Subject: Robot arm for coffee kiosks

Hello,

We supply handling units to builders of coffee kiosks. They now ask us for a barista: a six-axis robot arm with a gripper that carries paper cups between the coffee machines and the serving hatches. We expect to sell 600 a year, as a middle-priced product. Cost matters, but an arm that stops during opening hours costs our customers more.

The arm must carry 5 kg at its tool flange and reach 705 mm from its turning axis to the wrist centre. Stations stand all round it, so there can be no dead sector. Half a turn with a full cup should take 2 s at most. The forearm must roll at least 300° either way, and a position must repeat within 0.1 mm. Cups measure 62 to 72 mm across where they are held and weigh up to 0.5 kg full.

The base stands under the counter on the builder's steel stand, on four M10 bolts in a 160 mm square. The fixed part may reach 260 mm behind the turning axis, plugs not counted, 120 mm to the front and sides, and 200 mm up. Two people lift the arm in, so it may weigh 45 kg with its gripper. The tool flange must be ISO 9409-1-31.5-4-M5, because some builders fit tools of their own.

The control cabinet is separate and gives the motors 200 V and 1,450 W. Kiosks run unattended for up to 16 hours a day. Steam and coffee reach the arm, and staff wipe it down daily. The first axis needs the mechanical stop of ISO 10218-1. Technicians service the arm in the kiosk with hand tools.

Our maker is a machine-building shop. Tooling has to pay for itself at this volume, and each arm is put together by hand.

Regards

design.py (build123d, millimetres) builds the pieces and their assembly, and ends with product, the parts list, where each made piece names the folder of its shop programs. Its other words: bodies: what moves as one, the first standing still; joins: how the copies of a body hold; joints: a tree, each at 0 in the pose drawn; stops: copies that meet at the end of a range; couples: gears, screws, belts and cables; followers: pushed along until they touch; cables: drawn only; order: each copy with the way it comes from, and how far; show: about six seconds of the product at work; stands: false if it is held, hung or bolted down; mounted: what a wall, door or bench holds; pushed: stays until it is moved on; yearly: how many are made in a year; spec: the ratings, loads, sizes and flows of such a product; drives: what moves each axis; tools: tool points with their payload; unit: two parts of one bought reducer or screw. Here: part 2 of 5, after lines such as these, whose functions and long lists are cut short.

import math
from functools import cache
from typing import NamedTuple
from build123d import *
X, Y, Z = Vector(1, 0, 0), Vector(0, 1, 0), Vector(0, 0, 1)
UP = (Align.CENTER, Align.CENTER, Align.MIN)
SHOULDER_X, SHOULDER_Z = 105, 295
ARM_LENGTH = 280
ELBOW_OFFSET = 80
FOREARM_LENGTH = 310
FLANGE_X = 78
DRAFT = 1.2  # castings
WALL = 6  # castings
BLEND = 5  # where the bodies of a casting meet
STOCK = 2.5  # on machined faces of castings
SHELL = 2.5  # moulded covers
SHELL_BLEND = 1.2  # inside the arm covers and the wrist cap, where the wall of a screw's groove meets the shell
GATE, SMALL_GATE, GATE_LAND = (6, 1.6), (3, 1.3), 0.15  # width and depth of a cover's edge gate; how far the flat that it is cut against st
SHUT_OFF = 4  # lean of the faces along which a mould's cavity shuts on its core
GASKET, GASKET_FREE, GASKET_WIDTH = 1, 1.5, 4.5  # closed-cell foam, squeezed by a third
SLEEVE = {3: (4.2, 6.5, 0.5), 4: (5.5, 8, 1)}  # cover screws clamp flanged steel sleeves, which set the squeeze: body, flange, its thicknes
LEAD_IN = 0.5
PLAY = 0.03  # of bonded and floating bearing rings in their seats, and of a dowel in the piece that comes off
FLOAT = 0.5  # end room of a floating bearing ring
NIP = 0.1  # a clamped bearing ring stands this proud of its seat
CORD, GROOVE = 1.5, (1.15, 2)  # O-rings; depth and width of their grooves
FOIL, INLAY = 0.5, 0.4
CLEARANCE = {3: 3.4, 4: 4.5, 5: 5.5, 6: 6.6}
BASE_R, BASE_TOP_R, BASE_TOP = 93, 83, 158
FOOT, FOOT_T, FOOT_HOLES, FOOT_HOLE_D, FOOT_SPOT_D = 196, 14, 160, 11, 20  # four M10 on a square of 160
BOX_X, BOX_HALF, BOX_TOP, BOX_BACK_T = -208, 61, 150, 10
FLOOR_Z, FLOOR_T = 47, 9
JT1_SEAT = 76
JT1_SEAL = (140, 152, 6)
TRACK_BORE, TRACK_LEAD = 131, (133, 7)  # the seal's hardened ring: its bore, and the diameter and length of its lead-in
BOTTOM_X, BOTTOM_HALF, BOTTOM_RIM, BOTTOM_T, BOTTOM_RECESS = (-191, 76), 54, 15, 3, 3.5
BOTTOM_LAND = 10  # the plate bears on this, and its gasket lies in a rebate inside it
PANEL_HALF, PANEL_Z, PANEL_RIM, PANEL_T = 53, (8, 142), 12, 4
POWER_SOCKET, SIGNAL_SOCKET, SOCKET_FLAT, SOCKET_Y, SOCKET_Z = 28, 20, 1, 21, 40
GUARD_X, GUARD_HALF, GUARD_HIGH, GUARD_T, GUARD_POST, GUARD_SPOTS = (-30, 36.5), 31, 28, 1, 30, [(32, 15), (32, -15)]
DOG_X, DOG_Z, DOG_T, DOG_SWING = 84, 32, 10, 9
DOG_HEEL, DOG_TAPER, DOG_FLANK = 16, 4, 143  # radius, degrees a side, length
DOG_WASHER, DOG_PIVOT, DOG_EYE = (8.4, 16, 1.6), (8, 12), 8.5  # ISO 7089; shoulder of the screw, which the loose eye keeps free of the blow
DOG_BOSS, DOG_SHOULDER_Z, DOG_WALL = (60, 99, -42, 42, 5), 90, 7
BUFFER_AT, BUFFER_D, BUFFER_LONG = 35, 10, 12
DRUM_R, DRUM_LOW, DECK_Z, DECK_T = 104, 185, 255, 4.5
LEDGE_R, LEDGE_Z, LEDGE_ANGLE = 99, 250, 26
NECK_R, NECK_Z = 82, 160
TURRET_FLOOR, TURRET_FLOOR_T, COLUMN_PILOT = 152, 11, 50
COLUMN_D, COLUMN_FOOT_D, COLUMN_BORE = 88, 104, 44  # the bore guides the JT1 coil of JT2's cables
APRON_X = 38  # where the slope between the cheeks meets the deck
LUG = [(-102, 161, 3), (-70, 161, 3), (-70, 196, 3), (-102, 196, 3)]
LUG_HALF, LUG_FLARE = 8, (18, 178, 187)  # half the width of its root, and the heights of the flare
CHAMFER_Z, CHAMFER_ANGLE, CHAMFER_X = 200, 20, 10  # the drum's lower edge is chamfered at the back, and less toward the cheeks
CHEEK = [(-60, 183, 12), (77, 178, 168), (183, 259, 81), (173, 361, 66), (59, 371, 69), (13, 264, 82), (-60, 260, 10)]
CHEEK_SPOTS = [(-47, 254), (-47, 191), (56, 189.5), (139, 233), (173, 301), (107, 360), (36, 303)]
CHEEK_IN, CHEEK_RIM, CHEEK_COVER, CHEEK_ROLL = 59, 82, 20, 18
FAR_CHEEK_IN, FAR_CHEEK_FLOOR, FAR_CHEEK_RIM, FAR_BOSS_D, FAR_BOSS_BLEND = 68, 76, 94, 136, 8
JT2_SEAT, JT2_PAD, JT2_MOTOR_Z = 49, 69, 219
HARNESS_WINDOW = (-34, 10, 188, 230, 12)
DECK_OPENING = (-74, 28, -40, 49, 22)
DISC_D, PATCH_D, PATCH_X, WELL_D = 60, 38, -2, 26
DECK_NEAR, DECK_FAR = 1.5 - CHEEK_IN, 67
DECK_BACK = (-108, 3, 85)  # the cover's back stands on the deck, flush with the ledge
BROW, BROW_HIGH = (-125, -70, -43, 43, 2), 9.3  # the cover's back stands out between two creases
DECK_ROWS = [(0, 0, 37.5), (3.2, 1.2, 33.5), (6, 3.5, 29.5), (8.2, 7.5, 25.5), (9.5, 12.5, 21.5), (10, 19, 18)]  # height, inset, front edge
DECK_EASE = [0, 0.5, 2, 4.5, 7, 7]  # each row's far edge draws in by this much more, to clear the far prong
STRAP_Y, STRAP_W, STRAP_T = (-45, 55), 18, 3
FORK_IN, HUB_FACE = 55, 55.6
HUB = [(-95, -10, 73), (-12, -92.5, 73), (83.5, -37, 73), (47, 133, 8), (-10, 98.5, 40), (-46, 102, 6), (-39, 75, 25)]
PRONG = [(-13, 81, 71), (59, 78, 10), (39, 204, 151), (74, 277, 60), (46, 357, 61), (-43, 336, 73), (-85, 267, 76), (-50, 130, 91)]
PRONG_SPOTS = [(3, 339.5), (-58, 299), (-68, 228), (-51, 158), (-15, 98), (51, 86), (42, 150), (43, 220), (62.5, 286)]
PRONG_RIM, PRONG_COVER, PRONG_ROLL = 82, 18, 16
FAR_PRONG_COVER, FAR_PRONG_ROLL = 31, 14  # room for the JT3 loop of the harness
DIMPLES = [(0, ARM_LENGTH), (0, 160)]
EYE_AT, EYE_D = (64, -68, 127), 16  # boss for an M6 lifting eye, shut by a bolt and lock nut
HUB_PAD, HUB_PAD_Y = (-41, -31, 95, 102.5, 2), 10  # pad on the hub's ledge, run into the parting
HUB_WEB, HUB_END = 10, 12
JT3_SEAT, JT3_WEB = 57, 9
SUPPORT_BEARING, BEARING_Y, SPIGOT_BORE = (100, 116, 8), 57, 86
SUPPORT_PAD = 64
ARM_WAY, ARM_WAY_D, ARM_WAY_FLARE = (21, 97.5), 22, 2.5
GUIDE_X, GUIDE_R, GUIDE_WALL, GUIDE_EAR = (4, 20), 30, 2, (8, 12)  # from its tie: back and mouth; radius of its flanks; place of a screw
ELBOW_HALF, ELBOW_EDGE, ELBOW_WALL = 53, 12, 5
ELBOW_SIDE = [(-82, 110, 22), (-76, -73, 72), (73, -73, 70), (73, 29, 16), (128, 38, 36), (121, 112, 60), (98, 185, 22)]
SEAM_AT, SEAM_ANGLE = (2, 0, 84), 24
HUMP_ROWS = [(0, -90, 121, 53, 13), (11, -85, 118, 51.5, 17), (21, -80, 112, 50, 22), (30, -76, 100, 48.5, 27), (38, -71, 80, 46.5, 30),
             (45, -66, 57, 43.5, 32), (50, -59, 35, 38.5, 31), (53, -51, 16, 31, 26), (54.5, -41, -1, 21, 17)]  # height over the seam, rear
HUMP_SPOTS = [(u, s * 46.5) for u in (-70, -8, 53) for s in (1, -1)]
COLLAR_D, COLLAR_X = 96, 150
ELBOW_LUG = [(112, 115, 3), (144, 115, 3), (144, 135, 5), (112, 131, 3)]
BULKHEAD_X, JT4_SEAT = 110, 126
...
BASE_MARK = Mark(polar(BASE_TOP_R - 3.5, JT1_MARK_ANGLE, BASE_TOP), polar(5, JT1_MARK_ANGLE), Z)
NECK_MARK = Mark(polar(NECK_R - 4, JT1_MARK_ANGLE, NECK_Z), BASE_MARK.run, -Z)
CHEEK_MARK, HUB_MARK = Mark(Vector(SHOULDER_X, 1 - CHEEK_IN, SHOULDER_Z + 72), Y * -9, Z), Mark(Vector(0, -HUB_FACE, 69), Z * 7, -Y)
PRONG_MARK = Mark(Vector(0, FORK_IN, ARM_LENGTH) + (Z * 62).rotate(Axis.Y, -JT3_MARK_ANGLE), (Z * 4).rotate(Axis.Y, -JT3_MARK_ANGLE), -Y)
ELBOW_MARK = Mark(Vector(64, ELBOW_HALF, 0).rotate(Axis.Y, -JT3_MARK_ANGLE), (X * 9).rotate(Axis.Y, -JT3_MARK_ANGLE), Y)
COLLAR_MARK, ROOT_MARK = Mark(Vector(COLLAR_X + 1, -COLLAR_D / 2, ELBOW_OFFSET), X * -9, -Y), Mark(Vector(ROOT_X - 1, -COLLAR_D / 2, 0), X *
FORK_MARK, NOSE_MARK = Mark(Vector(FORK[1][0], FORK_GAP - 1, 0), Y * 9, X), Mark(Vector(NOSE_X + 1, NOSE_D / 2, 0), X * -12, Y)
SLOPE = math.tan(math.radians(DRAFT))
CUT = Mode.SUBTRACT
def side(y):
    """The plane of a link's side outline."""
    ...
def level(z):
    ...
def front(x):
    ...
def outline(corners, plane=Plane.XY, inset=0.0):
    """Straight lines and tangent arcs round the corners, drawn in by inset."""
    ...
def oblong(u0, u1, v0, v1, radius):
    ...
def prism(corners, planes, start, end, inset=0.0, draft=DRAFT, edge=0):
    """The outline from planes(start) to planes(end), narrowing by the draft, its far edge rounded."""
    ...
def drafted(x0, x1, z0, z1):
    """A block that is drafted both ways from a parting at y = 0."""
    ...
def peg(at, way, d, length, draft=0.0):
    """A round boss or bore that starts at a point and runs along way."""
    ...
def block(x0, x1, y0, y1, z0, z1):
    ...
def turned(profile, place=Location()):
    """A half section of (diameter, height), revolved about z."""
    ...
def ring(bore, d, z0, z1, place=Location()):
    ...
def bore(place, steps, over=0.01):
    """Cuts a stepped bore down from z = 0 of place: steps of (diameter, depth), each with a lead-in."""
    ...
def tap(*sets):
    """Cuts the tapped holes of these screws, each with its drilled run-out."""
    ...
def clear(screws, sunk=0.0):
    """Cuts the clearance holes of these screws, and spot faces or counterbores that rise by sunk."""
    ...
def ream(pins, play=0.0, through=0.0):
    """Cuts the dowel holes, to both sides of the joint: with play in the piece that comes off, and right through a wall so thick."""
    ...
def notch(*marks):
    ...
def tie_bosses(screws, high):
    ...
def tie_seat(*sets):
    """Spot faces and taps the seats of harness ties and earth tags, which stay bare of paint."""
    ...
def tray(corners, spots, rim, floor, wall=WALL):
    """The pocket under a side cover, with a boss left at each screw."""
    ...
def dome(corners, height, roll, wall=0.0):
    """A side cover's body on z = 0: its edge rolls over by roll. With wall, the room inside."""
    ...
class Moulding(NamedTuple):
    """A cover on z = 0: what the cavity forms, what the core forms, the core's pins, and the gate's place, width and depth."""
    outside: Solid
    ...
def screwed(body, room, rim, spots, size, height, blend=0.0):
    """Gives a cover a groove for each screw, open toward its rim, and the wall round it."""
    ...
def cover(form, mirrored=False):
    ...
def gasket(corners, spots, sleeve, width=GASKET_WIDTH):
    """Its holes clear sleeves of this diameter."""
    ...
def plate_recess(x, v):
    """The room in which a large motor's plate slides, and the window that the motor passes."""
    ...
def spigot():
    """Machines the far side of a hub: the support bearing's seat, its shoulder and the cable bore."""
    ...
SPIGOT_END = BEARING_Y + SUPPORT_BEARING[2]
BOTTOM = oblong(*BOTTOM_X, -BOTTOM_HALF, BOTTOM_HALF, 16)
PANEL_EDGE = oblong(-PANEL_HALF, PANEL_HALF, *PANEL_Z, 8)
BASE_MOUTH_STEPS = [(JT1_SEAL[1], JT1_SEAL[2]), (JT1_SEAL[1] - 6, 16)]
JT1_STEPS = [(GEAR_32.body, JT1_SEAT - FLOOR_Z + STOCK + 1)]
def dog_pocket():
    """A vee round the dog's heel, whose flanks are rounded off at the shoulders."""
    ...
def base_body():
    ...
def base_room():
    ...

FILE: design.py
def make_base():
    tongue, window = plate_recess(JT1_MOTOR_X, 0)
    with BuildPart() as base:
        add(base_body())
        add(base_room(), mode=CUT)
        split(bisect_by=Plane.XY)
        split(bisect_by=front(BOX_X))
        add(peg((0, 0, BASE_TOP), Z, 2 * BASE_TOP_R + 4, 10), mode=CUT)
        bore(Pos(0, 0, BASE_TOP), BASE_MOUTH_STEPS)
        add(peg((0, 0, JT1_SEAT), Z, GEAR_32.flange[0] + 8, 10), mode=CUT)
        bore(Pos(0, 0, JT1_SEAT), JT1_STEPS)
        add(prism(BOTTOM, level, -1, BOTTOM_RECESS, -0.5, 0), mode=CUT)
        add(prism(BOTTOM, level, -1, BOTTOM_RECESS + GASKET, BOTTOM_LAND, 0), mode=CUT)
        add(block(DOG_X, 110, -50, 50, DOG_SHOULDER_Z, BASE_TOP), mode=CUT)
        add(DOG * prism(dog_pocket(), level, 0, 20, draft=0), mode=CUT)
        add([DOG * peg(p, Z, BUFFER_D, 20) for p in BUFFER_SPOTS], mode=CUT)
        add(prism(tongue, level, FLOOR_Z - 5, FLOOR_Z, draft=0), mode=CUT)
        add(prism(window, level, FLOOR_Z - 5, FLOOR_Z + FLOOR_T + 1, draft=0), mode=CUT)
        with Locations(*flat(FOOT_SPOTS, FOOT_T)):
            Hole(FOOT_HOLE_D / 2, FOOT_T + 1)
            Cylinder(FOOT_SPOT_D / 2, 5, align=UP, mode=CUT)
        add([peg(p, -Z, TOOLING_D, 38) for p in BASE_TOOLING], mode=CUT)
        ream(FOOT_PINS)
        tie_seat(BASE_TIE_SCREW, BASE_EARTHS)
        tap(JT1_FLANGE_SCREWS, JT1_PLATE_SCREWS, BOTTOM_SCREWS, PANEL_SCREWS.at(PANEL), DOG_SCREW)
        notch(BASE_MARK)
    return base.part


JT2_STEPS = [(GEAR_32.body, JT2_PAD + STOCK + 2 - JT2_SEAT)]
CHEEK_BOSSES = CHEEK_SPOTS + [(x - 8, z) for x, z in CHEEK_SPOTS[:2]]  # the rear ones fill their corners
DECK_SEAT = [(-125, SHOULDER_X - GEAR_32.flange[0] / 2 - 0.5, DECK_NEAR - 0.5, 85, 10), (15, 50, 1 - JT2_SEAT, 85, 10)]
COLUMN_STEPS = [(COLUMN_PILOT, TURRET_FLOOR_T + 3)]


def apron(inset=0.0):
    """All that lies in front of the slope between the cheeks, where the lower arm's hub turns."""
    with BuildPart() as wedge:
        with BuildSketch(Plane((APRON_X, 0, DECK_Z), x_dir=Y, z_dir=X - Z)):
            Polygon((-120, -inset - 120 * SLOPE), (0, -inset), (120, -inset - 120 * SLOPE), (120, 150), (-120, 150), align=None)
        extrude(amount=150, both=True)
    return wedge.part


def stop_lug():
    wide, low, high = LUG_FLARE
    half = [(LUG_HALF, NECK_Z), (LUG_HALF, low), (wide, high), (wide, DECK_Z)]
    with BuildPart() as lug:
        add([prism(LUG, side, 0, s * (wide + 1), draft=3) for s in (1, -1)])
        with BuildSketch(Plane.YZ) as section:
            Polygon(*half, *[(-y, z) for y, z in half[::-1]], align=None)
            fillet(section.vertices().group_by(Axis.Y)[1], 2)
        extrude(amount=-2 * DRUM_R, mode=Mode.INTERSECT)
    return lug.part


@cache
def turret_body():
    with BuildPart() as body:
        add(peg((0, 0, DRUM_LOW), Z, 2 * DRUM_R, DECK_Z + STOCK - DRUM_LOW))
        fillet(body.edges().filter_by(GeomType.CIRCLE), 7)
        add(turned([(0, NECK_Z), *[(2 * (DRUM_R + CHAMFER_X + (z - CHAMFER_Z) * math.tan(math.radians(CHAMFER_ANGLE))), z) for z in (NECK_Z, SHOULDER_Z)], (0, SHOULDER_Z)], Pos(CHAMFER_X, 0, 0)), mode=Mode.INTERSECT)
        add(drafted(-200, 200, DRUM_LOW + 0.2, 400), mode=Mode.INTERSECT)
        add(peg((0, 0, NECK_Z - STOCK), Z, 2 * NECK_R, DRUM_LOW - NECK_Z + 5))
        fillet(body.edges(Select.NEW), 4)
        add(peg((0, 0, TURRET_FLOOR - STOCK), Z, TRACK_BORE + 2 * STOCK, 12))
        add(block(-200, 200, -CHEEK_RIM - STOCK, FAR_CHEEK_IN + STOCK, 0, 400), mode=Mode.INTERSECT)
        add(apron(), mode=CUT)
        add(stop_lug())
        add(prism(CHEEK, side, -CHEEK_IN, -CHEEK_RIM - STOCK, -(CHEEK_RIM - CHEEK_IN) * SLOPE))
        add(peg((SHOULDER_X, -CHEEK_IN, SHOULDER_Z), Y, GEAR_32.flange[0], CHEEK_IN - JT2_SEAT + STOCK, DRAFT))
        add(tray(CHEEK, CHEEK_BOSSES, -CHEEK_RIM, -JT2_PAD - STOCK), mode=CUT)
        add(peg((SHOULDER_X, -JT2_PAD - STOCK - 1, SHOULDER_Z), Y, GEAR_32.body - 2 * STOCK, 30, 2), mode=CUT)
    return body.part


@cache
def turret_room():
    low, high = TURRET_FLOOR + TURRET_FLOOR_T + 1.5, DECK_Z - DECK_T
    neck, drum = 2 * (NECK_R - WALL - 2), 2 * (DRUM_R - WALL)
    with BuildPart() as room:
        add(turned([(0, low), (neck - 12, low), (neck, low + 6), (neck, DRUM_LOW + 2), (neck + 8, DRUM_LOW + WALL), (drum - 6, DRUM_LOW + WALL), (drum, DRUM_LOW + WALL + 3),
                    (drum, high - 12), (drum - 20, high), (0, high)]))
        add(block(-200, 200, -CHEEK_IN, FAR_CHEEK_IN - HUB_END, 0, 400), mode=Mode.INTERSECT)
        add(apron(WALL), mode=CUT)
        add(prism(oblong(*DECK_OPENING), level, high - 5, DECK_Z + STOCK + 1, draft=0))
        add(prism(oblong(*HARNESS_WINDOW), side, 30, FAR_CHEEK_IN + STOCK + 1, draft=0))
        add(prism(plate_recess(JT2_MOTOR_X, JT2_MOTOR_Z)[1], side, -30, -JT2_PAD - STOCK - 1, STOCK, 0))
        add(peg((0, 0, low + 1), -Z, COLUMN_PILOT - 2 * STOCK, TURRET_FLOOR_T + STOCK + 3))
        add(tie_bosses(TURRET_TIE_SCREW, 7), mode=CUT)
    return room.part


def make_turret():
    tongue, window = plate_recess(JT2_MOTOR_X, JT2_MOTOR_Z)
    with BuildPart() as turret:
        add(turret_body())
        add(turret_room(), mode=CUT)
        add(block(-200, 200, -CHEEK_RIM, 200, TURRET_FLOOR, 400), mode=Mode.INTERSECT)
        add(block(-200, 200, FAR_CHEEK_IN, 200, NECK_Z, 400), mode=CUT)  # face for the far cheek
        add([prism(oblong(*part), level, DECK_Z, DECK_Z + 5, draft=0) for part in DECK_SEAT], mode=CUT)
        with BuildSketch(level(LEDGE_Z)):  # ledge at the back of the deck
            SlotArc(Edge.make_circle(LEDGE_R + 6, start_angle=180 - LEDGE_ANGLE, end_angle=180 + LEDGE_ANGLE), 12)
        extrude(amount=10, mode=CUT)
        d = TRACK_BORE - 2 * PLAY
        add(turned([(d - 4 * LEAD_IN, TURRET_FLOOR - LEAD_IN), (200, TURRET_FLOOR - LEAD_IN), (200, NECK_Z), (d, NECK_Z), (d, TURRET_FLOOR + LEAD_IN)]), mode=CUT)  # seat of the seal ring
        bore(seat((0, 0, TURRET_FLOOR), -Z), COLUMN_STEPS)
        add(peg((SHOULDER_X, -JT2_SEAT, SHOULDER_Z), Y, GEAR_32.flange[0] + 4, 5), mode=CUT)
        bore(JT2_GEAR, JT2_STEPS)
        add(prism(tongue, side, -CHEEK_RIM - 1, -JT2_PAD, draft=0), mode=CUT)
        add(prism(window, side, -CHEEK_RIM - 1, -CHEEK_IN + 1, draft=0), mode=CUT)
        clear(TURRET_SCREWS, DECK_Z - TURRET_FLOOR)
        add([peg(p - Y, Y, TOOLING_D, 26) for p in TURRET_TOOLING], mode=CUT)
        ream(CHEEK_PINS)
        ream(COLUMN_PIN)
        tie_seat(TURRET_TIE_SCREW)
        tap(JT2_FLANGE_SCREWS, JT2_PLATE_SCREWS, CHEEK_SCREWS, CHEEK_BOLTS, STRAP_SCREWS)
        notch(NECK_MARK, CHEEK_MARK)
    return turret.part


def bearing_steps(face, rim):
    return [(SUPPORT_BEARING[1] + PLAY, SPIGOT_END + FLOAT - face), (SUPPORT_BEARING[1] - 5, rim + 1 - face)]


@cache
def turret_support_body():
    back = FAR_CHEEK_IN - STOCK
    with BuildPart() as body:
        add(prism(CHEEK, side, back, FAR_CHEEK_RIM + STOCK, -(FAR_CHEEK_RIM - back) * SLOPE))
        add(peg((SHOULDER_X, back, SHOULDER_Z), -Y, FAR_BOSS_D + 6, FAR_CHEEK_IN - BEARING_Y, 22))
        add(tray(CHEEK, CHEEK_BOSSES, FAR_CHEEK_RIM, FAR_CHEEK_FLOOR + 1.5), mode=CUT)
        add([peg((SHOULDER_X, back, SHOULDER_Z), way, SUPPORT_BEARING[1] - 5 - 2 * STOCK, 14, -2) for way in (Y, -Y)], mode=CUT)
        add(prism(oblong(*HARNESS_WINDOW), side, FAR_CHEEK_FLOOR + 5, back - 1, 3, 2), mode=CUT)
        add(tie_bosses(CHEEK_TIE_SCREW, 16))
    return body.part


def make_turret_support():
    with BuildPart() as joint_face:
        add(ring(FAR_BOSS_D, 500, 0, FAR_CHEEK_IN))
        fillet(joint_face.edges().filter_by(GeomType.CIRCLE).group_by(Axis.Z)[-1].sort_by(SortBy.RADIUS)[0], FAR_BOSS_BLEND)
    with BuildPart() as support:
        add(turret_support_body())
        add(block(-200, 200, BEARING_Y, FAR_CHEEK_RIM, 0, 400), mode=Mode.INTERSECT)
        add(seat((SHOULDER_X, 0, SHOULDER_Z), Y) * joint_face.part, mode=CUT)
        bore(seat((SHOULDER_X, BEARING_Y, SHOULDER_Z), -Y), bearing_steps(BEARING_Y, FAR_CHEEK_FLOOR + 2))
        clear(CHEEK_BOLTS, 20)
        ream(CHEEK_PINS, PLAY)
        tie_seat(CHEEK_TIE_SCREW)
        tap(FAR_CHEEK_SCREWS)
    return support.part


def cup_steps(gear, gap):
    """The recess that takes a gear's flange, screw heads and output; gap: from its mouth to the gear's seat."""
    d, t, _, _, size = gear.flange
    return [(d + 3, gap + t + size + 1), (gear.body + 3, gap + gear.height - OUTPUT_PILOT), (gear.output[0], gap + gear.height)]


JT2_CUP, JT3_CUP = cup_steps(GEAR_32, HUB_FACE - JT2_SEAT), cup_steps(GEAR_25, JT3_SEAT - FORK_IN)
HUB_ROOM = [*HUB[:4], (-31, 87, 20)]
ARM_WAY_MOUTH = seat((ARM_WAY[0], FORK_IN, ARM_WAY[1]), Y)
HUB_WEB_Y = GEAR_32.height - JT2_SEAT + HUB_WEB
JT3_WEB_Y = JT3_SEAT + GEAR_25.height + JT3_WEB
JT3_BOSS = [(0, 204, 67), (110, 260, 5), (110, 380, 5), (-110, 380, 5), (-110, 250, 5)]
PRONG_RIBS = [oblong(-90, 70, z - 3, z + 3, 2) for z in (150, 184)] + [oblong(-8, -2, 120, 230, 2)]


def cup_room(place, steps):
    """A gear's recess as cast."""
    (d, depth), _, (small, deep) = steps
    return turned([(0, 1), (d - 2 * STOCK, 1), (d - 2 * STOCK - 2, STOCK - depth), (small, STOCK - depth), (small - 12, STOCK - deep), (0, STOCK - deep)], place)


def prong_pocket(hand, boss_top):
    """The ribbed pocket of a prong, round the boss of JT3; hand is -1 on the near side."""
    with BuildPart() as pocket:
        add(tray(PRONG, PRONG_SPOTS, hand * PRONG_RIM, hand * (FORK_IN + WALL)))
        add(prism(JT3_BOSS, side, hand * FORK_IN, hand * boss_top, draft=3), mode=CUT)
        add([prism(rib, side, hand * FORK_IN, hand * (PRONG_RIM - 9), draft=2) for rib in PRONG_RIBS[:3 if hand < 0 else 2]], mode=CUT)
    return pocket.part


def eye_boss():
    """On the near prong; it runs into the parting"""
    (x, y, z), r = EYE_AT, EYE_D / 2
    boss = prism([(y - r, z - r, 7.5), (5 - FORK_IN, z - r - 1, 1), (5 - FORK_IN, z + r + 1, 1), (y - r, z + r, 7.5)], front, x - 19, x, draft=0)
    return boss.rotate(Axis(EYE_AT, Z), -DRAFT)

@cache
def lower_arm_body():
    with BuildPart() as body:
        add(prism(PRONG, side, -FORK_IN, -PRONG_RIM - STOCK, -(PRONG_RIM - FORK_IN) * SLOPE))
        add(eye_boss())
        split(bisect_by=side(-FORK_IN))
        add(prong_pocket(-1, PRONG_RIM - 4), mode=CUT)
        add(peg((0, 6 - PRONG_RIM, ARM_LENGTH), -Y, 106, JT3_WEB_Y + STOCK + 6 - PRONG_RIM, 40))
        add(prism(HUB, side, -HUB_FACE, FORK_IN + STOCK))
        add(prism(oblong(*HUB_PAD), side, -HUB_FACE, HUB_PAD_Y))
        add(peg((0, FORK_IN, 0), Y, SUPPORT_BEARING[0] + 8, SPIGOT_END + STOCK - FORK_IN, 5))
    return body.part


@cache
def lower_arm_room():
    with BuildPart() as room:
        add(prism(HUB_ROOM, side, HUB_END - FORK_IN, FORK_IN - HUB_END, WALL))
        (wide, first), (narrow, second), (pilot, _) = JT2_CUP
        add(turned([(0, 0), (wide + 2 * WALL, 0), (wide + 2 * WALL, first + WALL), (narrow + 2 * WALL, first + WALL), (narrow + WALL, second + WALL), (pilot + WALL, second + WALL),
                    (pilot - WALL, HUB_FACE + HUB_WEB_Y + 1.5), (54, HUB_FACE + HUB_WEB_Y + 1.5), (40, second + WALL + 1), (0, second + WALL + 1)], seat((0, -HUB_FACE, 0), Y)), mode=CUT)  # wall of the JT2 recess
        add(peg((0, 0, 0), Y, SPIGOT_BORE - 2 * STOCK, SPIGOT_END + STOCK + 1))
    return room.part


def make_lower_arm():
    with BuildPart() as arm:
        add(lower_arm_body())
        add(lower_arm_room(), mode=CUT)
        add(ring(92, 800, PRONG_RIM, 120, seat((0, 0, ARM_LENGTH), -Y)), mode=CUT)  # face for the cover
        split(bisect_by=side(-JT3_WEB_Y), keep=Keep.BOTTOM)
        add(ring(SUPPORT_BEARING[0] + 20, 400, FORK_IN, 120, seat((0, 0, 0), Y)), mode=CUT)  # face for the far prong
        spigot()
        bore(seat((0, -HUB_FACE, 0), -Y), JT2_CUP)
        bore(seat((0, -FORK_IN, ARM_LENGTH), Y), JT3_CUP)
        bore(ARM_WAY_MOUTH, [(ARM_WAY_D, HUB_END + 1)])
        clear(JT2_OUTPUT_SCREWS, 5)
        clear(JT3_OUTPUT_SCREWS)
        ream(PRONG_PINS)
        ream(JT2_PIN.shanks)
        ream(JT3_PIN.shanks)
        tap(PRONG_SCREWS, PRONG_BOLTS, EYE_SCREW)
        notch(HUB_MARK)
    return arm.part


@cache
def arm_support_body():
    back = FORK_IN - STOCK
    with BuildPart() as pocket:
        add(prong_pocket(1, SPIGOT_END + 4))
        add(prism(oblong(-90, 90, 60, 128, 2), side, FORK_IN, SUPPORT_PAD + 1.5, draft=10), mode=CUT)  # pad for the bolts
    with BuildPart() as body:
        add(prism(PRONG, side, back, PRONG_RIM + STOCK, -(PRONG_RIM - back) * SLOPE))
        add(eye_boss().mirror(Plane.XZ))
        split(bisect_by=side(back), keep=Keep.BOTTOM)
        add(pocket.part, mode=CUT)
        add(peg((0, back - 1, ARM_LENGTH), Y, SUPPORT_BEARING[1] - 8 - 2 * STOCK, 20, -2), mode=CUT)
        add(tie_bosses(PRONG_TIE_SCREW, 22) + tie_bosses(PRONG_GUIDE_SCREWS, 22) + tie_bosses(ARM_EARTH, 14))
    return body.part


def make_arm_support():
    with BuildPart() as support:
        add(arm_support_body())
        add(block(-200, 200, FORK_IN, PRONG_RIM, 0, 400), mode=Mode.INTERSECT)
        bore(seat((0, FORK_IN, ARM_LENGTH), -Y), bearing_steps(FORK_IN, PRONG_RIM))
        flare = SUPPORT_PAD - FORK_IN
        add(turned([(0, -1), (ARM_WAY_D, -1), (ARM_WAY_D, flare), (ARM_WAY_D + 2 * ARM_WAY_FLARE, flare + ARM_WAY_FLARE), (0, flare + ARM_WAY_FLARE)], ARM_WAY_MOUTH), mode=CUT)
        clear(PRONG_BOLTS, 20)
        ream(PRONG_PINS, PLAY)
        tie_seat(PRONG_TIE_SCREW, PRONG_GUIDE_SCREWS, ARM_EARTH)
        tap(FAR_PRONG_SCREWS, FAR_EYE_SCREW)
        notch(PRONG_MARK)
    return support.part


BRACKET_PADS = oblong(BRACKET_X - 7, BRACKET_X + 14, -47, 47, 6.5)
JT3_STEPS = [(GEAR_25.body, 16)]
JT4_STEPS = [(GEAR_17.flange[0] + 2, COLLAR_X - JT4_SEAT), (GEAR_17.body, COLLAR_X - BULKHEAD_X + 1)]


@cache
def elbow_body():
    with BuildPart() as body:
        add([prism(ELBOW_SIDE, side, 0, y, -0.5, edge=ELBOW_EDGE) for y in (ELBOW_HALF, -ELBOW_HALF)])
        split(bisect_by=SEAM.offset(STOCK), keep=Keep.BOTTOM)
        add(peg((COLLAR_X + STOCK, 0, ELBOW_OFFSET), -X, COLLAR_D, 62))
        fillet(body.edges(Select.NEW).filter_by_position(Axis.X, BULKHEAD_X - 10, COLLAR_X), 3)
        add([prism(ELBOW_LUG, side, 0, y, draft=3, edge=2) for y in (6, -6)])
        add(peg((0, 1 - ELBOW_HALF, 0), -Y, GEAR_25.flange[0], JT3_SEAT + STOCK + 1 - ELBOW_HALF, DRAFT))
        add(peg((0, ELBOW_HALF - 1, 0), Y, SUPPORT_BEARING[0] + 9, SPIGOT_END + STOCK + 1 - ELBOW_HALF, 5))
    return body.part


@cache
def elbow_room():
    inner = ELBOW_HALF - ELBOW_WALL
    with BuildPart() as room:
        add([prism(ELBOW_SIDE, side, 0, y, ELBOW_WALL - 0.5, edge=ELBOW_EDGE - ELBOW_WALL) for y in (inner, -inner)])
        split(bisect_by=SEAM.offset(STOCK + 6), keep=Keep.BOTTOM)
        add(peg((0, -ELBOW_HALF, 0), Y, GEAR_25.flange[0] + 1, 9, 5), mode=CUT)  # seat of the JT3 gear
        add(peg((BULKHEAD_X, 0, ELBOW_OFFSET), X, COLLAR_D - 4, 30), mode=CUT)  # bulkhead for the JT4 gear
        for p in HUMP_SCREWS.spots:
            add(Pos(p) * Rot(0, -SEAM_ANGLE, 0) * prism(oblong(-6, 6, -6 - 4 * (p.Y < 0), 6 + 4 * (p.Y > 0), 5.5), level, STOCK + 7, -11.5, draft=0), mode=CUT)
        for p in BRACKET_SCREWS.spots:
            add(prism(oblong(p.X - 6, p.X + 8, *sorted((p.Y * 0.8, p.Y * 1.8)), 4), level, BRACKET_Z + STOCK, BRACKET_Z - BRACKET_SCREWS.through, draft=0), mode=CUT)
        add(peg(Vector(GLAND_AT) + X * 5, -X, 24, GLAND_THREAD.through + 5), mode=CUT)
        add(peg((0, 0, 0), -Y, GEAR_25.body - 2 * STOCK, JT3_SEAT + STOCK + 1))
        add(peg((0, 0, 0), Y, SPIGOT_BORE - 2 * STOCK, SPIGOT_END + STOCK + 1))
        add(peg((BULKHEAD_X - 5, 0, ELBOW_OFFSET), X, GEAR_17.body - 2 * STOCK, 30))
        add(peg((JT4_SEAT + STOCK, 0, ELBOW_OFFSET), X, JT4_STEPS[0][0] - 2 * STOCK, COLLAR_X - JT4_SEAT + 1))
    return room.part


def make_elbow_housing():
    with BuildPart() as housing:
        add(elbow_body())
        add(elbow_room(), mode=CUT)
        add(SEAM * block(-120, HUMP_ROWS[0][2] + 20, -ELBOW_HALF - 1, ELBOW_HALF + 1, 0, 20), mode=CUT)  # face for the cover
        add(block(-200, COLLAR_X, -JT3_SEAT, 100, -200, 200), mode=Mode.INTERSECT)
        spigot()
        bore(JT3_GEAR, JT3_STEPS)
        bore(seat((COLLAR_X, 0, ELBOW_OFFSET), X), JT4_STEPS)
        add(prism(BRACKET_PADS, level, BRACKET_Z, BRACKET_Z + 5, draft=0), mode=CUT)
        add(peg(GLAND_AT, X, 19, 8), mode=CUT)
        add(peg((BULKHEAD_FACE, 0, ELBOW_OFFSET), -X, BULKHEAD_FACE_D, 6.3), mode=CUT)
        bore(seat((BULKHEAD_FACE, 0, ELBOW_OFFSET), -X), [(GEAR_17.body, 2)])
        clear(JT4_FLANGE_SCREWS)
        tap(JT3_FLANGE_SCREWS, BRACKET_SCREWS, BRIDGE_SCREWS.at(BRIDGE), HUMP_SCREWS, GLAND_THREAD)
        notch(ELBOW_MARK, COLLAR_MARK)
    return housing.part


JT4_FACE = JT4_SEAT + GEAR_17.height - FOREARM_LENGTH
JT5_STEPS = [(FLAT_17.flange[0] + 0.5, FORK_RIM - FORK_FLOOR), (FLAT_17.body, FORK_RIM - FORK_GAP + STOCK + 1)]
ROOT_STEPS = [(GEAR_17.output[0], OUTPUT_PILOT), (GEAR_17.bore, OUTPUT_PILOT + ROOT_WEB + STOCK + 1)]
TRUNNION_STEPS = [(TRUNNION_D, FORK_FLOOR - FORK_GAP + 1)]
TROUGH = oblong(WINDOW_X[0], FORK_TROUGH, -FORK_TROUGH, FORK_TROUGH, 10)
NEAR_TROUGH = oblong(WINDOW_X[0], 0, -FORK_TROUGH, FORK_TROUGH, 10)
WINDOW = oblong(*WINDOW_X, -FORK_TROUGH, FORK_TROUGH, 10)


@cache
def forearm_body():
    tip = COLLAR_D - 2 * ROOT_LENGTH * math.tan(math.radians(ROOT_TAPER))
    end = JT4_FACE - OUTPUT_PILOT - STOCK
    with BuildPart() as body:
        add([prism(FORK, side, 0, y, -FORK_RIM * SLOPE) for y in (FORK_RIM + STOCK, -FORK_RIM - STOCK)])
        add(turned([(0, end), (ROOT_SPIGOT + 2 * STOCK, end), (COLLAR_D, ROOT_X - STOCK), (COLLAR_D, ROOT_X + 3), (tip, ROOT_X + 3 + ROOT_LENGTH), (0, ROOT_X + 3 + ROOT_LENGTH)], TOOL_AXIS))
        fillet(body.edges(Select.NEW), BLEND)
    return body.part


@cache
def forearm_room():
    web = JT4_FACE + ROOT_WEB + STOCK
    with BuildPart() as room:
        add(turned([(0, web), (76, web), (82, web + 3), (58, web + 46), (0, web + 46)], TOOL_AXIS))
        add(prism(oblong(WINDOW_X[0] + 3, WINDOW_X[1] - 2, -28, 28, 8), side, -FORK_GAP, FORK_GAP, draft=0))
        add(prism(WINDOW, side, -FORK_RIM - STOCK - 1, FORK_RIM + STOCK + 1, STOCK + 1, 0))
    return room.part


FORK_SIDE = [(CROTCH_X, -FORK_GAP, CROTCH_R), (HEAD_D / 2 + 3, -FORK_GAP, 5), (HEAD_D / 2 + 43, -FORK_GAP - 8, CROTCH_R)]  # it opens at the tips, to lead the head in
FORK_MOUTH = FORK_SIDE + [(x, -y, r) for x, y, r in FORK_SIDE[::-1]]


def fork_gap(stock=0.0):
    return prism(FORK_MOUTH, level, -70, 70, stock, 0)


def make_forearm():
    end = JT4_FACE - OUTPUT_PILOT
    with BuildPart() as forearm:
        add(forearm_body())
        add([forearm_room(), fork_gap()], mode=CUT)
        add(block(end, 100, -FORK_RIM - 0.5, FORK_RIM + 0.5, -100, 100), mode=Mode.INTERSECT)
        add([block(FORK[0][0] - 5, 100, *sorted((s * FORK_RIM, s * 60)), -100, 100) for s in (1, -1)], mode=CUT)  # faces for the covers
        add(ring(ROOT_SPIGOT, 120, end - 1, ROOT_X, TOOL_AXIS), mode=CUT)
        bore(seat((end, 0, 0), -X), ROOT_STEPS)
        add(peg((JT4_FACE + ROOT_WEB, 0, 0), X, CROTCH_CAP[0], 90), mode=CUT)  # way in for the JT4 bolts, and their seat
        bore(seat((0, -FORK_RIM, 0), -Y), JT5_STEPS)
        add(prism(NEAR_TROUGH, side, -FORK_RIM - 1, -FORK_FLOOR, draft=0), mode=CUT)
        add(prism(TROUGH, side, FORK_RIM + 1, FORK_FLOOR, draft=0), mode=CUT)
        add([prism(WINDOW, side, s * FORK_RIM, s * (FORK_GAP - 6), draft=0) for s in (1, -1)], mode=CUT)
        add(peg(TRUNNION.position, Y, TRUNNION_FLANGE[0] + 1, FORK_RIM), mode=CUT)
        bore(TRUNNION, TRUNNION_STEPS)
        clear(JT4_OUTPUT_SCREWS)
        tap(JT5_FLANGE_SCREWS, JT5_PLATE_SCREWS, TRUNNION_SCREWS.at(TRUNNION), FORK_SCREWS, FAR_FORK_SCREWS, WRIST_TIE_SCREWS)
        ream(JT4_PIN.shanks)
        notch(ROOT_MARK, FORK_MARK)
    return forearm.part


NOSE_STEPS = [(SPLINE_D, NOSE_X - JT6_SEAT), (MOTOR_50.pilot[0], NOSE_X - JT6_MOTOR_X + 1)]
JT5_CUP = [(FLAT_17.body + 2, HEAD_HALF - JT5_FACE - OUTPUT_PILOT), (FLAT_17.output[0], HEAD_HALF - JT5_FACE)]
WRIST_BEARING_STEPS = [(WRIST_BEARING[1] + PLAY, WRIST_BEARING[2]), (WRIST_BEARING[1] - 2, HEAD_HALF - MOTOR_POCKET / 2 + 3)]
POCKET = oblong(-MOTOR_POCKET / 2, MOTOR_POCKET / 2, -MOTOR_POCKET / 2, MOTOR_POCKET / 2, 6.5)
CABLE_CHANNEL = oblong(0, CHANNEL[0], -CHANNEL[1] / 2, CHANNEL[1] / 2, 6.5)
GRIP_SEAT = oblong(0, CHANNEL[0], -GRIP_HALF, GRIP_HALF, 6.5)


@cache
def wrist_head_body():
    with BuildPart() as body:
        add(peg((0, -HEAD_HALF - STOCK, 0), Y, HEAD_D, 2 * (HEAD_HALF + STOCK)))
        add(peg((TAIL_X - STOCK, 0, 0), X, NOSE_D, NOSE_X - TAIL_X + 2 * STOCK))
        fillet(body.edges(Select.NEW), 3)
    return body.part


def make_wrist_head():
    with BuildPart() as head:
        add(wrist_head_body())
        add(block(TAIL_X, NOSE_X, -HEAD_HALF, HEAD_HALF, -50, 50), mode=Mode.INTERSECT)
        add(prism(POCKET, front, TAIL_X - 1, JT6_MOTOR_X, draft=0), mode=CUT)
        add(prism(CABLE_CHANNEL, front, TAIL_X - 1, -10, draft=0), mode=CUT)
        add(prism(GRIP_SEAT, front, TAIL_X - 1, GRIP_X[1], draft=0), mode=CUT)
        bore(seat((NOSE_X, 0, 0), X), NOSE_STEPS)
        add(peg((JT6_SEAT, 0, 0), X, *SPLINE_RELIEF), mode=CUT)
        bore(seat((0, -HEAD_HALF, 0), -Y), JT5_CUP)
        bore(seat((0, HEAD_HALF, 0), Y), WRIST_BEARING_STEPS)
        clear(JT5_OUTPUT_SCREWS, 8)
        tap(JT6_MOTOR_SCREWS, SPLINE_SCREWS.at(JT6_GEAR), NOSE_SCREWS.at(TOOL_AXIS), WRIST_CAP_SCREWS)
        ream(JT5_PINS.shanks, through=JT5_FACE - MOTOR_POCKET / 2)
        notch(NOSE_MARK)
    return head.part


# ---------------------------------------------------------------- moulded covers
@cache
def shoulder_cover_form():
    body, room = (dome(CHEEK, CHEEK_COVER, CHEEK_ROLL, wall) for wall in (0, SHELL))
    body -= peg((SHOULDER_X, SHOULDER_Z, CHEEK_COVER - INLAY), Z, DISC_D + 0.6, 2, -3)
    return screwed(body, room, outline(CHEEK), CHEEK_SPOTS, 4, CHEEK_COVER).gated(-Y)


def make_shoulder_cover():
    return cover(shoulder_cover_form())


def make_far_shoulder_cover():
    return cover(shoulder_cover_form(), mirrored=True)


@cache
def arm_cover_form(height=PRONG_COVER, roll=PRONG_ROLL):
    body, room = dome(PRONG, height, roll), dome(PRONG, height, roll + SHELL_BLEND, SHELL)
    body -= [peg(p, Z, 2, 1, -45) for p in flat(DIMPLES, height - 0.5)]
    return screwed(body, room, outline(PRONG), PRONG_SPOTS, 4, height, SHELL_BLEND).gated(-Y)


def make_arm_cover():
    return cover(arm_cover_form())


def make_far_arm_cover():
    return cover(arm_cover_form(FAR_PRONG_COVER, FAR_PRONG_ROLL), mirrored=True)


def forearm_cover_form():
    body, room = (dome(FORK, FORK_COVER, FORK_ROLL, wall) for wall in (0, FORK_SHELL))
    return screwed(body, room, outline(FORK), FORK_SPOTS, 3, FORK_COVER).gated(-X, (5, 1.4))


@cache
def make_forearm_cover():
    return cover(forearm_cover_form())


def hump_row(row):
    _, rear, nose, half, corner = row
    return oblong(rear, nose, -half, half, corner)


def elbow_cover_form():
    height = HUMP_ROWS[-1][0]
    body, room = (Solid.make_loft([outline(hump_row(row), level(row[0] - wall * (row[0] / height) ** 2), wall) for row in HUMP_ROWS]) for wall in (0, SHELL))
    return screwed(body, room, outline(hump_row(HUMP_ROWS[0])), HUMP_SPOTS, 4, height).gated(X)


def make_elbow_cover():
    return cover(elbow_cover_form())


def deck_row(front_edge, far_edge=DECK_FAR):
    return [(-83, DECK_NEAR, 8), (front_edge, DECK_NEAR, 24), (front_edge, far_edge, 8), (-74, far_edge, 8), DECK_BACK]


def deck_cover_form():
    height = DECK_ROWS[-1][0]
    body, room = (Solid.make_loft([outline(deck_row(edge + inset, DECK_FAR - ease), level(h * (1 - wall / height)), inset + wall)
                                   for (h, inset, edge), ease in zip(DECK_ROWS, DECK_EASE)]) for wall in (0, SHELL))
    brow, hollow = (prism(deck_row(DECK_ROWS[0][2]), level, 0, BROW_HIGH - wall, 0.5 + wall, 8, 7 - wall) & prism(oblong(*BROW), level, -1, height, wall, 5) for wall in (0, SHELL))
    body, room = body + brow, room + hollow
    body -= peg((PATCH_X, 0, height - INLAY), Z, PATCH_D + 0.6, 2, -3)
    body -= peg((PATCH_X, 0, STRAP_T + DECK_SCREWS.grip), Z, WELL_D, height, -3)  # screw well under the patch
    room -= peg((PATCH_X, 0, STRAP_T), Z, WELL_D + 4.5, height, -3)
    return Moulding(body, room, [peg((p.X, p.Y, 1), Z, CLEARANCE[DECK_SCREWS.size], STRAP_T + DECK_SCREWS.grip) for p in DECK_SCREWS.spots]).gated(Y)


def make_deck_cover():
    return cover(deck_cover_form())


def wrist_cap_form():
    def cup(wall):
        solid = peg((0, 0, 0), Z, NOSE_D - 2 * wall, WRIST_CAP - wall, 3)
        return solid.fillet(12 - wall, solid.faces().sort_by(Axis.Z)[-1].edges())
    return screwed(cup(0), cup(FORK_SHELL), Wire.make_circle(NOSE_D / 2), WRIST_CAP_SPOTS, 3, WRIST_CAP, SHELL_BLEND).gated(X, SMALL_GATE)


def make_wrist_cap():
    return cover(wrist_cap_form())


def gripper_hood_form():
    body, room = (prism(HOOD, level, 0, HOOD_HEIGHT - wall, wall, 2, HOOD_ROLL - wall) for wall in (0, FORK_SHELL))
    body -= [peg(p, Z, 6.6, HOOD_HEIGHT, -1) for p in flat(HOOD_SPOTS, HOOD_SCREWS.grip)]
    room -= [peg(p, Z, 9.8, HOOD_HEIGHT, -1) for p in flat(HOOD_SPOTS, -1)]
    return Moulding(body, room, [peg(p, Z, CLEARANCE[HOOD_SCREWS.size], 4) for p in flat(HOOD_SPOTS, -1)]).gated(-X, SMALL_GATE, land=0)


def make_gripper_hood():
    return cover(gripper_hood_form())


def cable_guide_form():
    """A tunnel beside each tie of the JT3 loop; the band rolls on the flanks of its bell mouth."""
    (back, mouth), (half, high), wall = GUIDE_X, PRONG_TIE.half, GUIDE_WALL
    roof, wide = 2 * high + TIE[1] + 0.5, GUIDE_EAR[1] + 4

    def bell(grow):
        with BuildPart() as horn:
            with BuildSketch():
                Rectangle(2 * mouth + 2, 2 * wide)
                with Locations([(-GUIDE_R, s * (half + 0.3 + GUIDE_R)) for s in (1, -1)]):
                    SlotCenterToCenter(2 * GUIDE_R, 2 * (GUIDE_R - grow), mode=CUT)
            extrude(amount=roof + grow, taper=0.75)
            add(prism(oblong(back, mouth, -wide, wide, 1), level, 0, roof + wall, draft=SHUT_OFF), mode=Mode.INTERSECT)
        return horn.part

    ears = prism(oblong(back, 2 * GUIDE_EAR[0] - back, -wide, wide, 3), level, 0, wall, draft=SHUT_OFF)
    return Moulding(bell(wall) + ears, bell(0), [peg(p - Z, Z, CLEARANCE[GUIDE_SCREWS.size], wall + 2) for p in GUIDE_SCREWS.spots]).gated(Y, (2, 1.2), land=0)


@cache
def make_cable_guide():
    return cover(cable_guide_form())


def cable_spool_form():
    """A cup: the JT4 coil lies loosely round it, and its last turn leads in at the rim and out through the eye in the floor."""
    r, eye, top, wall = SPOOL_D / 2, SPOOL_EYE[0] / 2, SPOOL_LENGTH, SPOOL_WALL
    floor, lip = top - wall, top - SPOOL_EYE[1]
    waist = [(eye, lip + 1), (0, lip + 1)]
    with BuildPart() as body:
        with BuildSketch(Plane.XZ) as section:
            Polygon((0, 0), (r, 0), (r - top * SLOPE, top), (eye + (top - lip) * SLOPE, top), *waist, align=None)
            fillet(section.vertices().sort_by_distance((r, top))[0], wall + 0.5)
            fillet(section.vertices().sort_by_distance((eye, top))[0], 1)
        revolve(axis=Axis.Z)
    with BuildPart() as room:
        with BuildSketch(Plane.XZ) as section:
            Polygon((0, 0), (r - wall, 0), (r - wall - floor * SLOPE, floor), (eye + wall + (floor - lip) * SLOPE, floor), (eye + wall, lip), (eye + SLOPE, lip), *waist, align=None)
            fillet(section.vertices().group_by(Axis.Y)[-1], 0.5)
            fillet(section.vertices().group_by(Axis.Y)[1], 0.8)
        revolve(axis=Axis.Z)
    return Moulding(body.solid(), room.solid(), [peg(p + Z, -Z, CLEARANCE[SPOOL_SCREWS.size], wall + 2) for p in SPOOL_SCREWS.spots]).gated(X, (2, 1.2), land=0)


def make_cable_spool():
    return cover(cable_spool_form())


# ---------------------------------------------------------------- cut from sheet
def make_shoulder_gasket():
    return gasket(CHEEK, CHEEK_SPOTS, SLEEVE[4][0])


def make_arm_gasket():
    return gasket(PRONG, PRONG_SPOTS, SLEEVE[4][0])


def make_elbow_gasket():
    return gasket(hump_row(HUMP_ROWS[0]), HUMP_SPOTS, SLEEVE[4][0])

def make_forearm_gasket():
    return gasket(FORK, FORK_SPOTS, SLEEVE[3][0])


def make_wrist_gasket():
    r = NOSE_D / 2
    return gasket(oblong(-r, r, -r, r, r - 0.5), WRIST_CAP_SPOTS, SLEEVE[3][0])


def make_panel_gasket():
    return gasket(PANEL_EDGE, [(p.X, p.Y) for p in PANEL_SCREWS.spots], SLEEVE[4][1], PANEL_RIM - 1)


def make_bottom_gasket():
    with BuildPart() as sheet:
        with BuildSketch():
            add(Face(outline(BOTTOM, inset=BOTTOM_RIM - GASKET_WIDTH), [outline(BOTTOM, inset=BOTTOM_RIM)]))
        extrude(amount=GASKET_FREE)
    return sheet.part


def make_shoulder_disc():
    with BuildPart() as disc:
        Cylinder(DISC_D / 2, FOIL, align=UP)
    return disc.part


def make_deck_patch():
    with BuildPart() as patch:
        Cylinder(PATCH_D / 2, FOIL, align=UP)
    return patch.part


def make_finger_pad():
    with BuildPart() as pad:
        with BuildSketch():
            RectangleRounded(*PAD[:2], 2)
        extrude(amount=PAD[2])
    return pad.part


def make_cable_grip():
    """The cables snap in through slits that look along -x, at the JT6 motor."""
    flank, (x, y) = MOTOR_50.square / 2, GRIP_LANE
    with BuildPart() as grip:
        with BuildSketch():
            add(Face(outline(GRIP_SEAT)))
            split(bisect_by=front(flank - GRIP_SQUEEZE))
            for hand in PLUG:
                d = cable_size(6, hand)
                with Locations((x, hand * y)):
                    Circle((d - GRIP_SQUEEZE) / 2, mode=CUT)
                    Rectangle(2 * d, d / 3, align=(Align.MAX, Align.CENTER), mode=CUT)
        extrude(amount=GRIP_X[1] - GRIP_X[0])
    return grip.part


def make_bottom_plate():
    with BuildPart() as plate:
        add(prism(BOTTOM, level, BOTTOM_RECESS - BOTTOM_T, BOTTOM_RECESS, draft=0))
        clear(BOTTOM_SCREWS)
    return plate.part


PANEL_HOLE = SLEEVE[PANEL_SCREWS.size][0] - 0.02  # its sleeves go in from behind, so that the screws clamp it to the base on their flanges
SOCKETS = {POWER_SOCKET: Pos(SOCKET_Y, SOCKET_Z), SIGNAL_SOCKET: Pos(-SOCKET_Y, SOCKET_Z)}


def make_connector_panel():
    with BuildPart() as panel:
        add(prism(PANEL_EDGE, level, -PANEL_T, 0, draft=0))
        for d, place in SOCKETS.items():  # a flat keeps each socket from turning
            with BuildSketch(place):
                Circle(d / 2 + 0.15)
                split(bisect_by=side(d / 2 + 0.15 - SOCKET_FLAT))
            extrude(amount=-PANEL_T, mode=CUT)
        add([peg(p, -Z, PANEL_HOLE, PANEL_SCREWS.grip) for p in PANEL_SCREWS.spots], mode=CUT)
        clear(STANDOFF_SCREWS)
        tap(EARTH_SCREW)
    return panel.part


GUARD_Z = LARGE_PLATE["t"] + GUARD_POST
GUARD_RELIEF = 4 * GUARD_T  # the walls end so far from the corners


def make_belt_guard():
    """A tray round the JT1 motor's pulley, in the frame of the motor plate."""
    (rear, end), half, t = GUARD_X, GUARD_HALF, GUARD_T
    with BuildPart() as guard:
        for wall, mode in ((0, Mode.ADD), (t, CUT)):
            body = block(rear + wall, end + wall, wall - half, half - wall, GUARD_Z + t - GUARD_HIGH - wall, GUARD_Z + t - wall)
            add(body.fillet(2 * t - wall, body.edges().group_by(Axis.Z)[-1].sort_by(Axis.X)[:3]), mode=mode)
        with Locations((rear, half), (rear, -half)):
            Box(2 * GUARD_RELIEF, 2 * GUARD_RELIEF, 4 * GUARD_Z, mode=CUT)
        clear(GUARD_SCREWS)
    return guard.part


def make_stop_dog():
    """It swings about z, and its tip looks along y."""
    heel, tip = (Vector(DOG_HEEL, v).rotate(Axis.Z, DOG_TAPER) for v in (0, DOG_FLANK))
    with BuildPart() as dog:
        with BuildSketch() as blank:
            with BuildLine():
                Polyline(heel, tip, (-tip.X, tip.Y), (-heel.X, heel.Y))
                ThreePointArc((-heel.X, heel.Y), (0, -DOG_HEEL), heel)
            make_face()
            fillet(blank.vertices().group_by(Axis.Y)[-1], 1)
            Circle(DOG_EYE / 2, mode=CUT)
        extrude(amount=DOG_T)
    return dog.part


def make_cable_bridge():
    (foot, riser, end), t = BRIDGE_X, BRIDGE_T
    with BuildPart() as bridge:
        with BuildSketch(Plane.XZ) as section:
            Polygon((foot, SPIGOT_END), (riser + t, SPIGOT_END), (riser + t, BRIDGE_Y), (end, BRIDGE_Y), (end, BRIDGE_Y + t), (riser, BRIDGE_Y + t), (riser, SPIGOT_END + t), (foot, SPIGOT_END + t), align=None)
            for corner, radius in (((riser + t, SPIGOT_END), 2 * t), ((riser, BRIDGE_Y + t), 2 * t), ((riser, SPIGOT_END + t), t), ((riser + t, BRIDGE_Y), t)):
                fillet(section.vertices().sort_by_distance(corner)[0], radius)
        extrude(amount=BRIDGE_WING[1] + 1, both=True)
        add(prism(bridge_plan(end), level, 0, 2 * BRIDGE_Y, draft=0), mode=Mode.INTERSECT)
        clear(BRIDGE_SCREWS)
        tap(BRIDGE_TIE_SCREW.at(BRIDGE.inverse()), BRIDGE_GUIDE_SCREWS.at(BRIDGE.inverse()))
    return bridge.part


def bridge_plan(end):
    long, edge = BRIDGE_WING
    return [(BRIDGE_X[0], -BRIDGE_HALF, 10), (end, -BRIDGE_HALF, 4), (end, edge, 8), (end - long, edge, 4), (end - long - edge + BRIDGE_HALF, BRIDGE_HALF, 4), (BRIDGE_X[0], BRIDGE_HALF, 10)]


def make_keeper_ring():
    with BuildPart() as keeper:
        with BuildSketch(level(CUP_SCREWS.spots[0].Z - CUP_SCREWS.grip)):
            Circle(KEEPER_D / 2)
            Circle(CUP_BOSS[1] / 2 - 0.5, mode=CUT)
        extrude(amount=KEEPER_T)
        clear(CUP_SCREWS)
    return keeper.part


def make_deck_strap():
    with BuildPart() as strap:
        add(prism(oblong(PATCH_X - STRAP_W / 2, PATCH_X + STRAP_W / 2, STRAP_Y[0] - 5.5, STRAP_Y[1] + 5.5, 3), level, DECK_Z, DECK_Z + STRAP_T, draft=0))
        clear(STRAP_SCREWS)
        tap(DECK_SCREWS)
    return strap.part


def motor_plate(motor, plate, *screws):
    """Carries a motor by its pilot; the slots in its tongue tension the belt."""
    reach, wide = plate["tongue"]
    with BuildPart() as part:
        with BuildSketch():
            RectangleRounded(motor.square, motor.square, motor.corner)
            add(Face(outline(oblong(0, reach, -wide, wide, 6))))
            Circle(motor.pilot[0] / 2 + 0.15, mode=CUT)
            with Locations(*plate["slots"]):
                SlotCenterToCenter(2 * TENSION, plate["slot"], mode=CUT)
        extrude(amount=plate["t"])
        tap(*screws)
    return part.part


def make_large_motor_plate():
    return motor_plate(MOTOR_400, LARGE_PLATE, LARGE_MOTOR_SCREWS, GUARD_POSTS)


def make_small_motor_plate():
    return motor_plate(MOTOR_100, SMALL_PLATE, SMALL_MOTOR_SCREWS)


BRACKET_HALF = MOTOR_100.square / 2 + 2
BRACKET_TOP = JT4_MOTOR_Z + BRACKET_HALF + TENSION
BRACKET_SLOTS = [(JT4_MOTOR.position, MOTOR_100.pilot[0] + 0.3), *[(p - X * BRACKET_T, CLEARANCE[JT4_MOTOR_SCREWS.size]) for p in JT4_MOTOR_SCREWS.at(JT4_MOTOR).spots]]


def wrist_socket_section(play=0.0):
    with BuildSketch() as section:
        Circle(WRIST_SOCKET[0] / 2 + play)
        split(bisect_by=side(WRIST_SOCKET[0] / 2 + play - 0.5))
    return section.sketch


def bracket_foot(rear):
    """A bar across the elbow, with a shelf for the wrist's sockets that reaches back to rear."""
    (_, inner, outer), x0, x1 = BRACKET_SHELF, BRACKET_X - 6, BRACKET_X + 5.5
    with BuildSketch() as foot:
        add(Face(outline([(x0, -BRACKET_Y - 7, 3), (x1, -BRACKET_Y - 7, 3), (x1, BRACKET_Y + 7, 3), (x0, BRACKET_Y + 7, 3), (x0 - 5, outer, 3), (rear, outer, 3), (rear, inner, 3), (x0, inner, 3)])))
        with Locations(*WRIST_SOCKET_AT.values()):  # a flat keeps each socket from turning
            add(wrist_socket_section(0.15), mode=CUT)
    return foot.sketch


def make_motor_bracket():
    """The JT4 motor slides up its slots, away from the gear, to tension the belt."""
    x, z, t, (rear, inner, outer) = JT4_MOTOR_X, BRACKET_Z, BRACKET_T, BRACKET_SHELF
    with BuildPart() as bracket:
        with BuildSketch(side(JT4_MOTOR_Y)) as section:
            Polygon((BRACKET_X, z), (x + t, z), (x + t, BRACKET_TOP), (x, BRACKET_TOP), (x, z + t), (BRACKET_X, z + t), align=None)
            fillet(section.vertices().sort_by_distance((x + t, z))[0], BRACKET_BEND + t)
            fillet(section.vertices().sort_by_distance((x, z + t))[0], BRACKET_BEND)
        extrude(amount=BRACKET_HALF, both=True)
        extrude(Pos(0, 0, z) * bracket_foot(rear + t + BRACKET_BEND), amount=t)
        with BuildSketch(side(outer)) as tab:
            Polygon((rear, BRACKET_TAB_Z), (rear + t, BRACKET_TAB_Z), (rear + t, z), (0, z), (0, z + t), (rear, z + t), align=None)
            fillet(tab.vertices().sort_by_distance((rear, z + t))[0], BRACKET_BEND + t)
            fillet(tab.vertices().sort_by_distance((rear + t, z))[0], BRACKET_BEND)
        extrude(amount=outer - inner)
        fillet(bracket.edges().filter_by(Axis.X).group_by(Axis.Z)[0], 3)
        for p, d in BRACKET_SLOTS:
            with BuildSketch(Plane(p, x_dir=Z, z_dir=X)):
                SlotCenterToCenter(2 * TENSION, d)
            extrude(amount=t, mode=CUT)
        clear(BRACKET_SCREWS)
        tap(ELBOW_TIE_SCREW, SPOOL_SCREWS.at(SPOOL))
    return bracket.part


def make_nut_plate():
    """Takes both screws of the JT4 motor, in front of the bracket."""
    with BuildPart() as plate:
        with BuildSketch(level(BRACKET_T)):
            SlotArc(Edge.make_circle(MOTOR_100.pcd / 2, start_angle=-135, end_angle=45), 10)
        extrude(amount=BRACKET_T)
        tap(JT4_MOTOR_SCREWS)
    return plate.part


# ---------------------------------------------------------------- turned and milled
# Half sections are (diameter, height); C is the lead-in on a diameter.
C = 2 * LEAD_IN
COLUMN_Z = JT1_SEAT + GEAR_32.height
COLUMN = [(COLUMN_BORE, COLUMN_Z), (GEAR_32.output[0], COLUMN_Z), (GEAR_32.output[0], COLUMN_Z - OUTPUT_PILOT + LEAD_IN), (GEAR_32.output[0] + C, COLUMN_Z - OUTPUT_PILOT),
          (COLUMN_FOOT_D, COLUMN_Z - OUTPUT_PILOT), (COLUMN_FOOT_D, COLUMN_Z + 12), (COLUMN_D, COLUMN_Z + 20), (COLUMN_D, TURRET_FLOOR), (COLUMN_PILOT - 0.03, TURRET_FLOOR),
          (COLUMN_PILOT - 0.03, TURRET_FLOOR + 4 - LEAD_IN), (COLUMN_PILOT - 0.03 - C, TURRET_FLOOR + 4), (COLUMN_BORE + 2, TURRET_FLOOR + 4), (COLUMN_BORE, TURRET_FLOOR + 3)]


def make_column():
    with BuildPart() as column:
        add(turned(COLUMN))
        clear(TURRET_SCREWS)
        clear(COLUMN_SCREWS, TURRET_FLOOR - COLUMN_Z)
        ream(JT1_PIN.shanks)
        ream(COLUMN_PIN.shanks)
    return column.part


def track_section(stock=0.0):
    """The ring on which the JT1 seal runs, with so much stock on the diameters that are ground."""
    (small, long), d, hole = TRACK_LEAD, JT1_SEAL[0] + stock, TRACK_BORE - stock
    return [(hole, TURRET_FLOOR - long), (small + stock, TURRET_FLOOR - long), (d, TURRET_FLOOR), (d, NECK_Z), (TRACK_BORE + C, NECK_Z), (hole, NECK_Z - LEAD_IN - stock / 2)]


def make_seal_ring():
    with BuildPart() as track:
        add(turned(track_section()))
    return track.part


def groove(d, z):
    """The corners of an O-ring's groove in a shaft, upward."""
    deep, wide = GROOVE
    return [(d - PLAY, z - wide / 2), (d - 2 * deep, z - wide / 2), (d - 2 * deep, z + wide / 2), (d - PLAY, z + wide / 2)]


def tube_section(gear, past):
    """Lines a gear's spinning bore; its flange is shut in between the output and the link."""
    d, top, low = gear.bore - 2, gear.height, -gear.depth - gear.tail - past
    return [(d - 3, low + 0.5), (d - 2, low), (d, low), (d, top - TUBE_FLANGE), (gear.shaft + 4.9, top - TUBE_FLANGE), (gear.shaft + 4.9, top), (d - 1, top), (d - 3, top - 1)]


JT1_TUBE, JT4_TUBE = tube_section(GEAR_32, 10), tube_section(GEAR_17, 8.5)


def make_base_tube():
    with BuildPart() as tube:
        add(turned(JT1_TUBE))
    return tube.part


def make_forearm_tube():
    with BuildPart() as tube:
        add(turned(JT4_TUBE))
    return tube.part


def tip_diameter(belt, teeth):
    return round(2 * (belt.radius(teeth) - HTD[belt.pitch]["land"]), 2)


def grooves(belt, teeth):
    """The tooth gaps of an HTD pulley, one of them on +x."""
    form, tip = HTD[belt.pitch], tip_diameter(belt, teeth) / 2
    with BuildSketch() as gaps:
        with PolarLocations(tip - form["depth"] + form["groove"] / 2 + 1, teeth):
            SlotCenterToCenter(2, form["groove"])
    return gaps.sketch


def gear_pulley_section(gear, belt):
    width, pilot, web = GEAR_PULLEY[belt.pitch]
    d, hub, low = tip_diameter(belt, belt.driven), gear.input[0], pilot - width
    pocket = [(gear.bore, -web), (hub, -web), (hub, low)] if -web > low else [(gear.bore, low)]
    return [*pocket, (d, low), (d, pilot), (hub + 0.6, pilot), (hub, pilot - 0.3), (hub, 0), (gear.bore, 0)]


def gear_pulley(gear, belt):
    """Centred on a gear's input end, which lies on z = 0."""
    with BuildPart() as pulley:
        add(turned(gear_pulley_section(gear, belt)))
        extrude(grooves(belt, belt.driven), amount=20, both=True, mode=CUT)
        clear(pulley_screws(gear, belt).at(Pos(0, 0, gear.depth + gear.tail)))
    return pulley.part


def make_large_gear_pulley():
    return gear_pulley(GEAR_32, JT1_BELT)


def make_small_gear_pulley():
    return gear_pulley(GEAR_17, JT4_BELT)


JOURNAL, JOURNAL_END = FORK_GAP - FORK_FLOOR, HEAD_HALF - WRIST_BEARING[2] - FORK_FLOOR  # its shoulder stands 1 clear of the bearing
JOURNAL_GROOVE = (WRIST_BEARING[0], JOURNAL_END + WRIST_BEARING[2] / 2)
TRUNNION_SECTION = [(TRUNNION_BORE, JOURNAL_END + 1), (TRUNNION_BORE + 2, JOURNAL_END), (WRIST_BEARING[0] - C, JOURNAL_END), (WRIST_BEARING[0] - PLAY, JOURNAL_END + LEAD_IN), *groove(*JOURNAL_GROOVE),
                    (WRIST_BEARING[0] - PLAY, JOURNAL), (TRUNNION_D - 0.63, JOURNAL), (TRUNNION_D - 0.03, JOURNAL + 0.3), (TRUNNION_D - 0.03, 0), (TRUNNION_FLANGE[0], 0), TRUNNION_FLANGE,
                    (TRUNNION_BORE + 4, TRUNNION_FLANGE[1]), (TRUNNION_BORE, TRUNNION_FLANGE[1] - 2)]


def make_trunnion():
    with BuildPart() as trunnion:
        add(turned(TRUNNION_SECTION))
        clear(TRUNNION_SCREWS)
    return trunnion.part


ROLLER_END = ROLLER_X + ROLLER_BEARING[2]
HOUSING_END = ROLLER_END - NIP
SEAL_X = FLANGE_X - FLANGE_T
PILOT_GROOVE = (SPLINE_D, NOSE_X - HOUSING_PILOT / 2)
REBATE_D, REBATE_X = ROLLER_BEARING[1] + 2 * GROOVE[1], ROLLER_END - GROOVE[0]  # for the O-ring that shuts the slit under the retainer
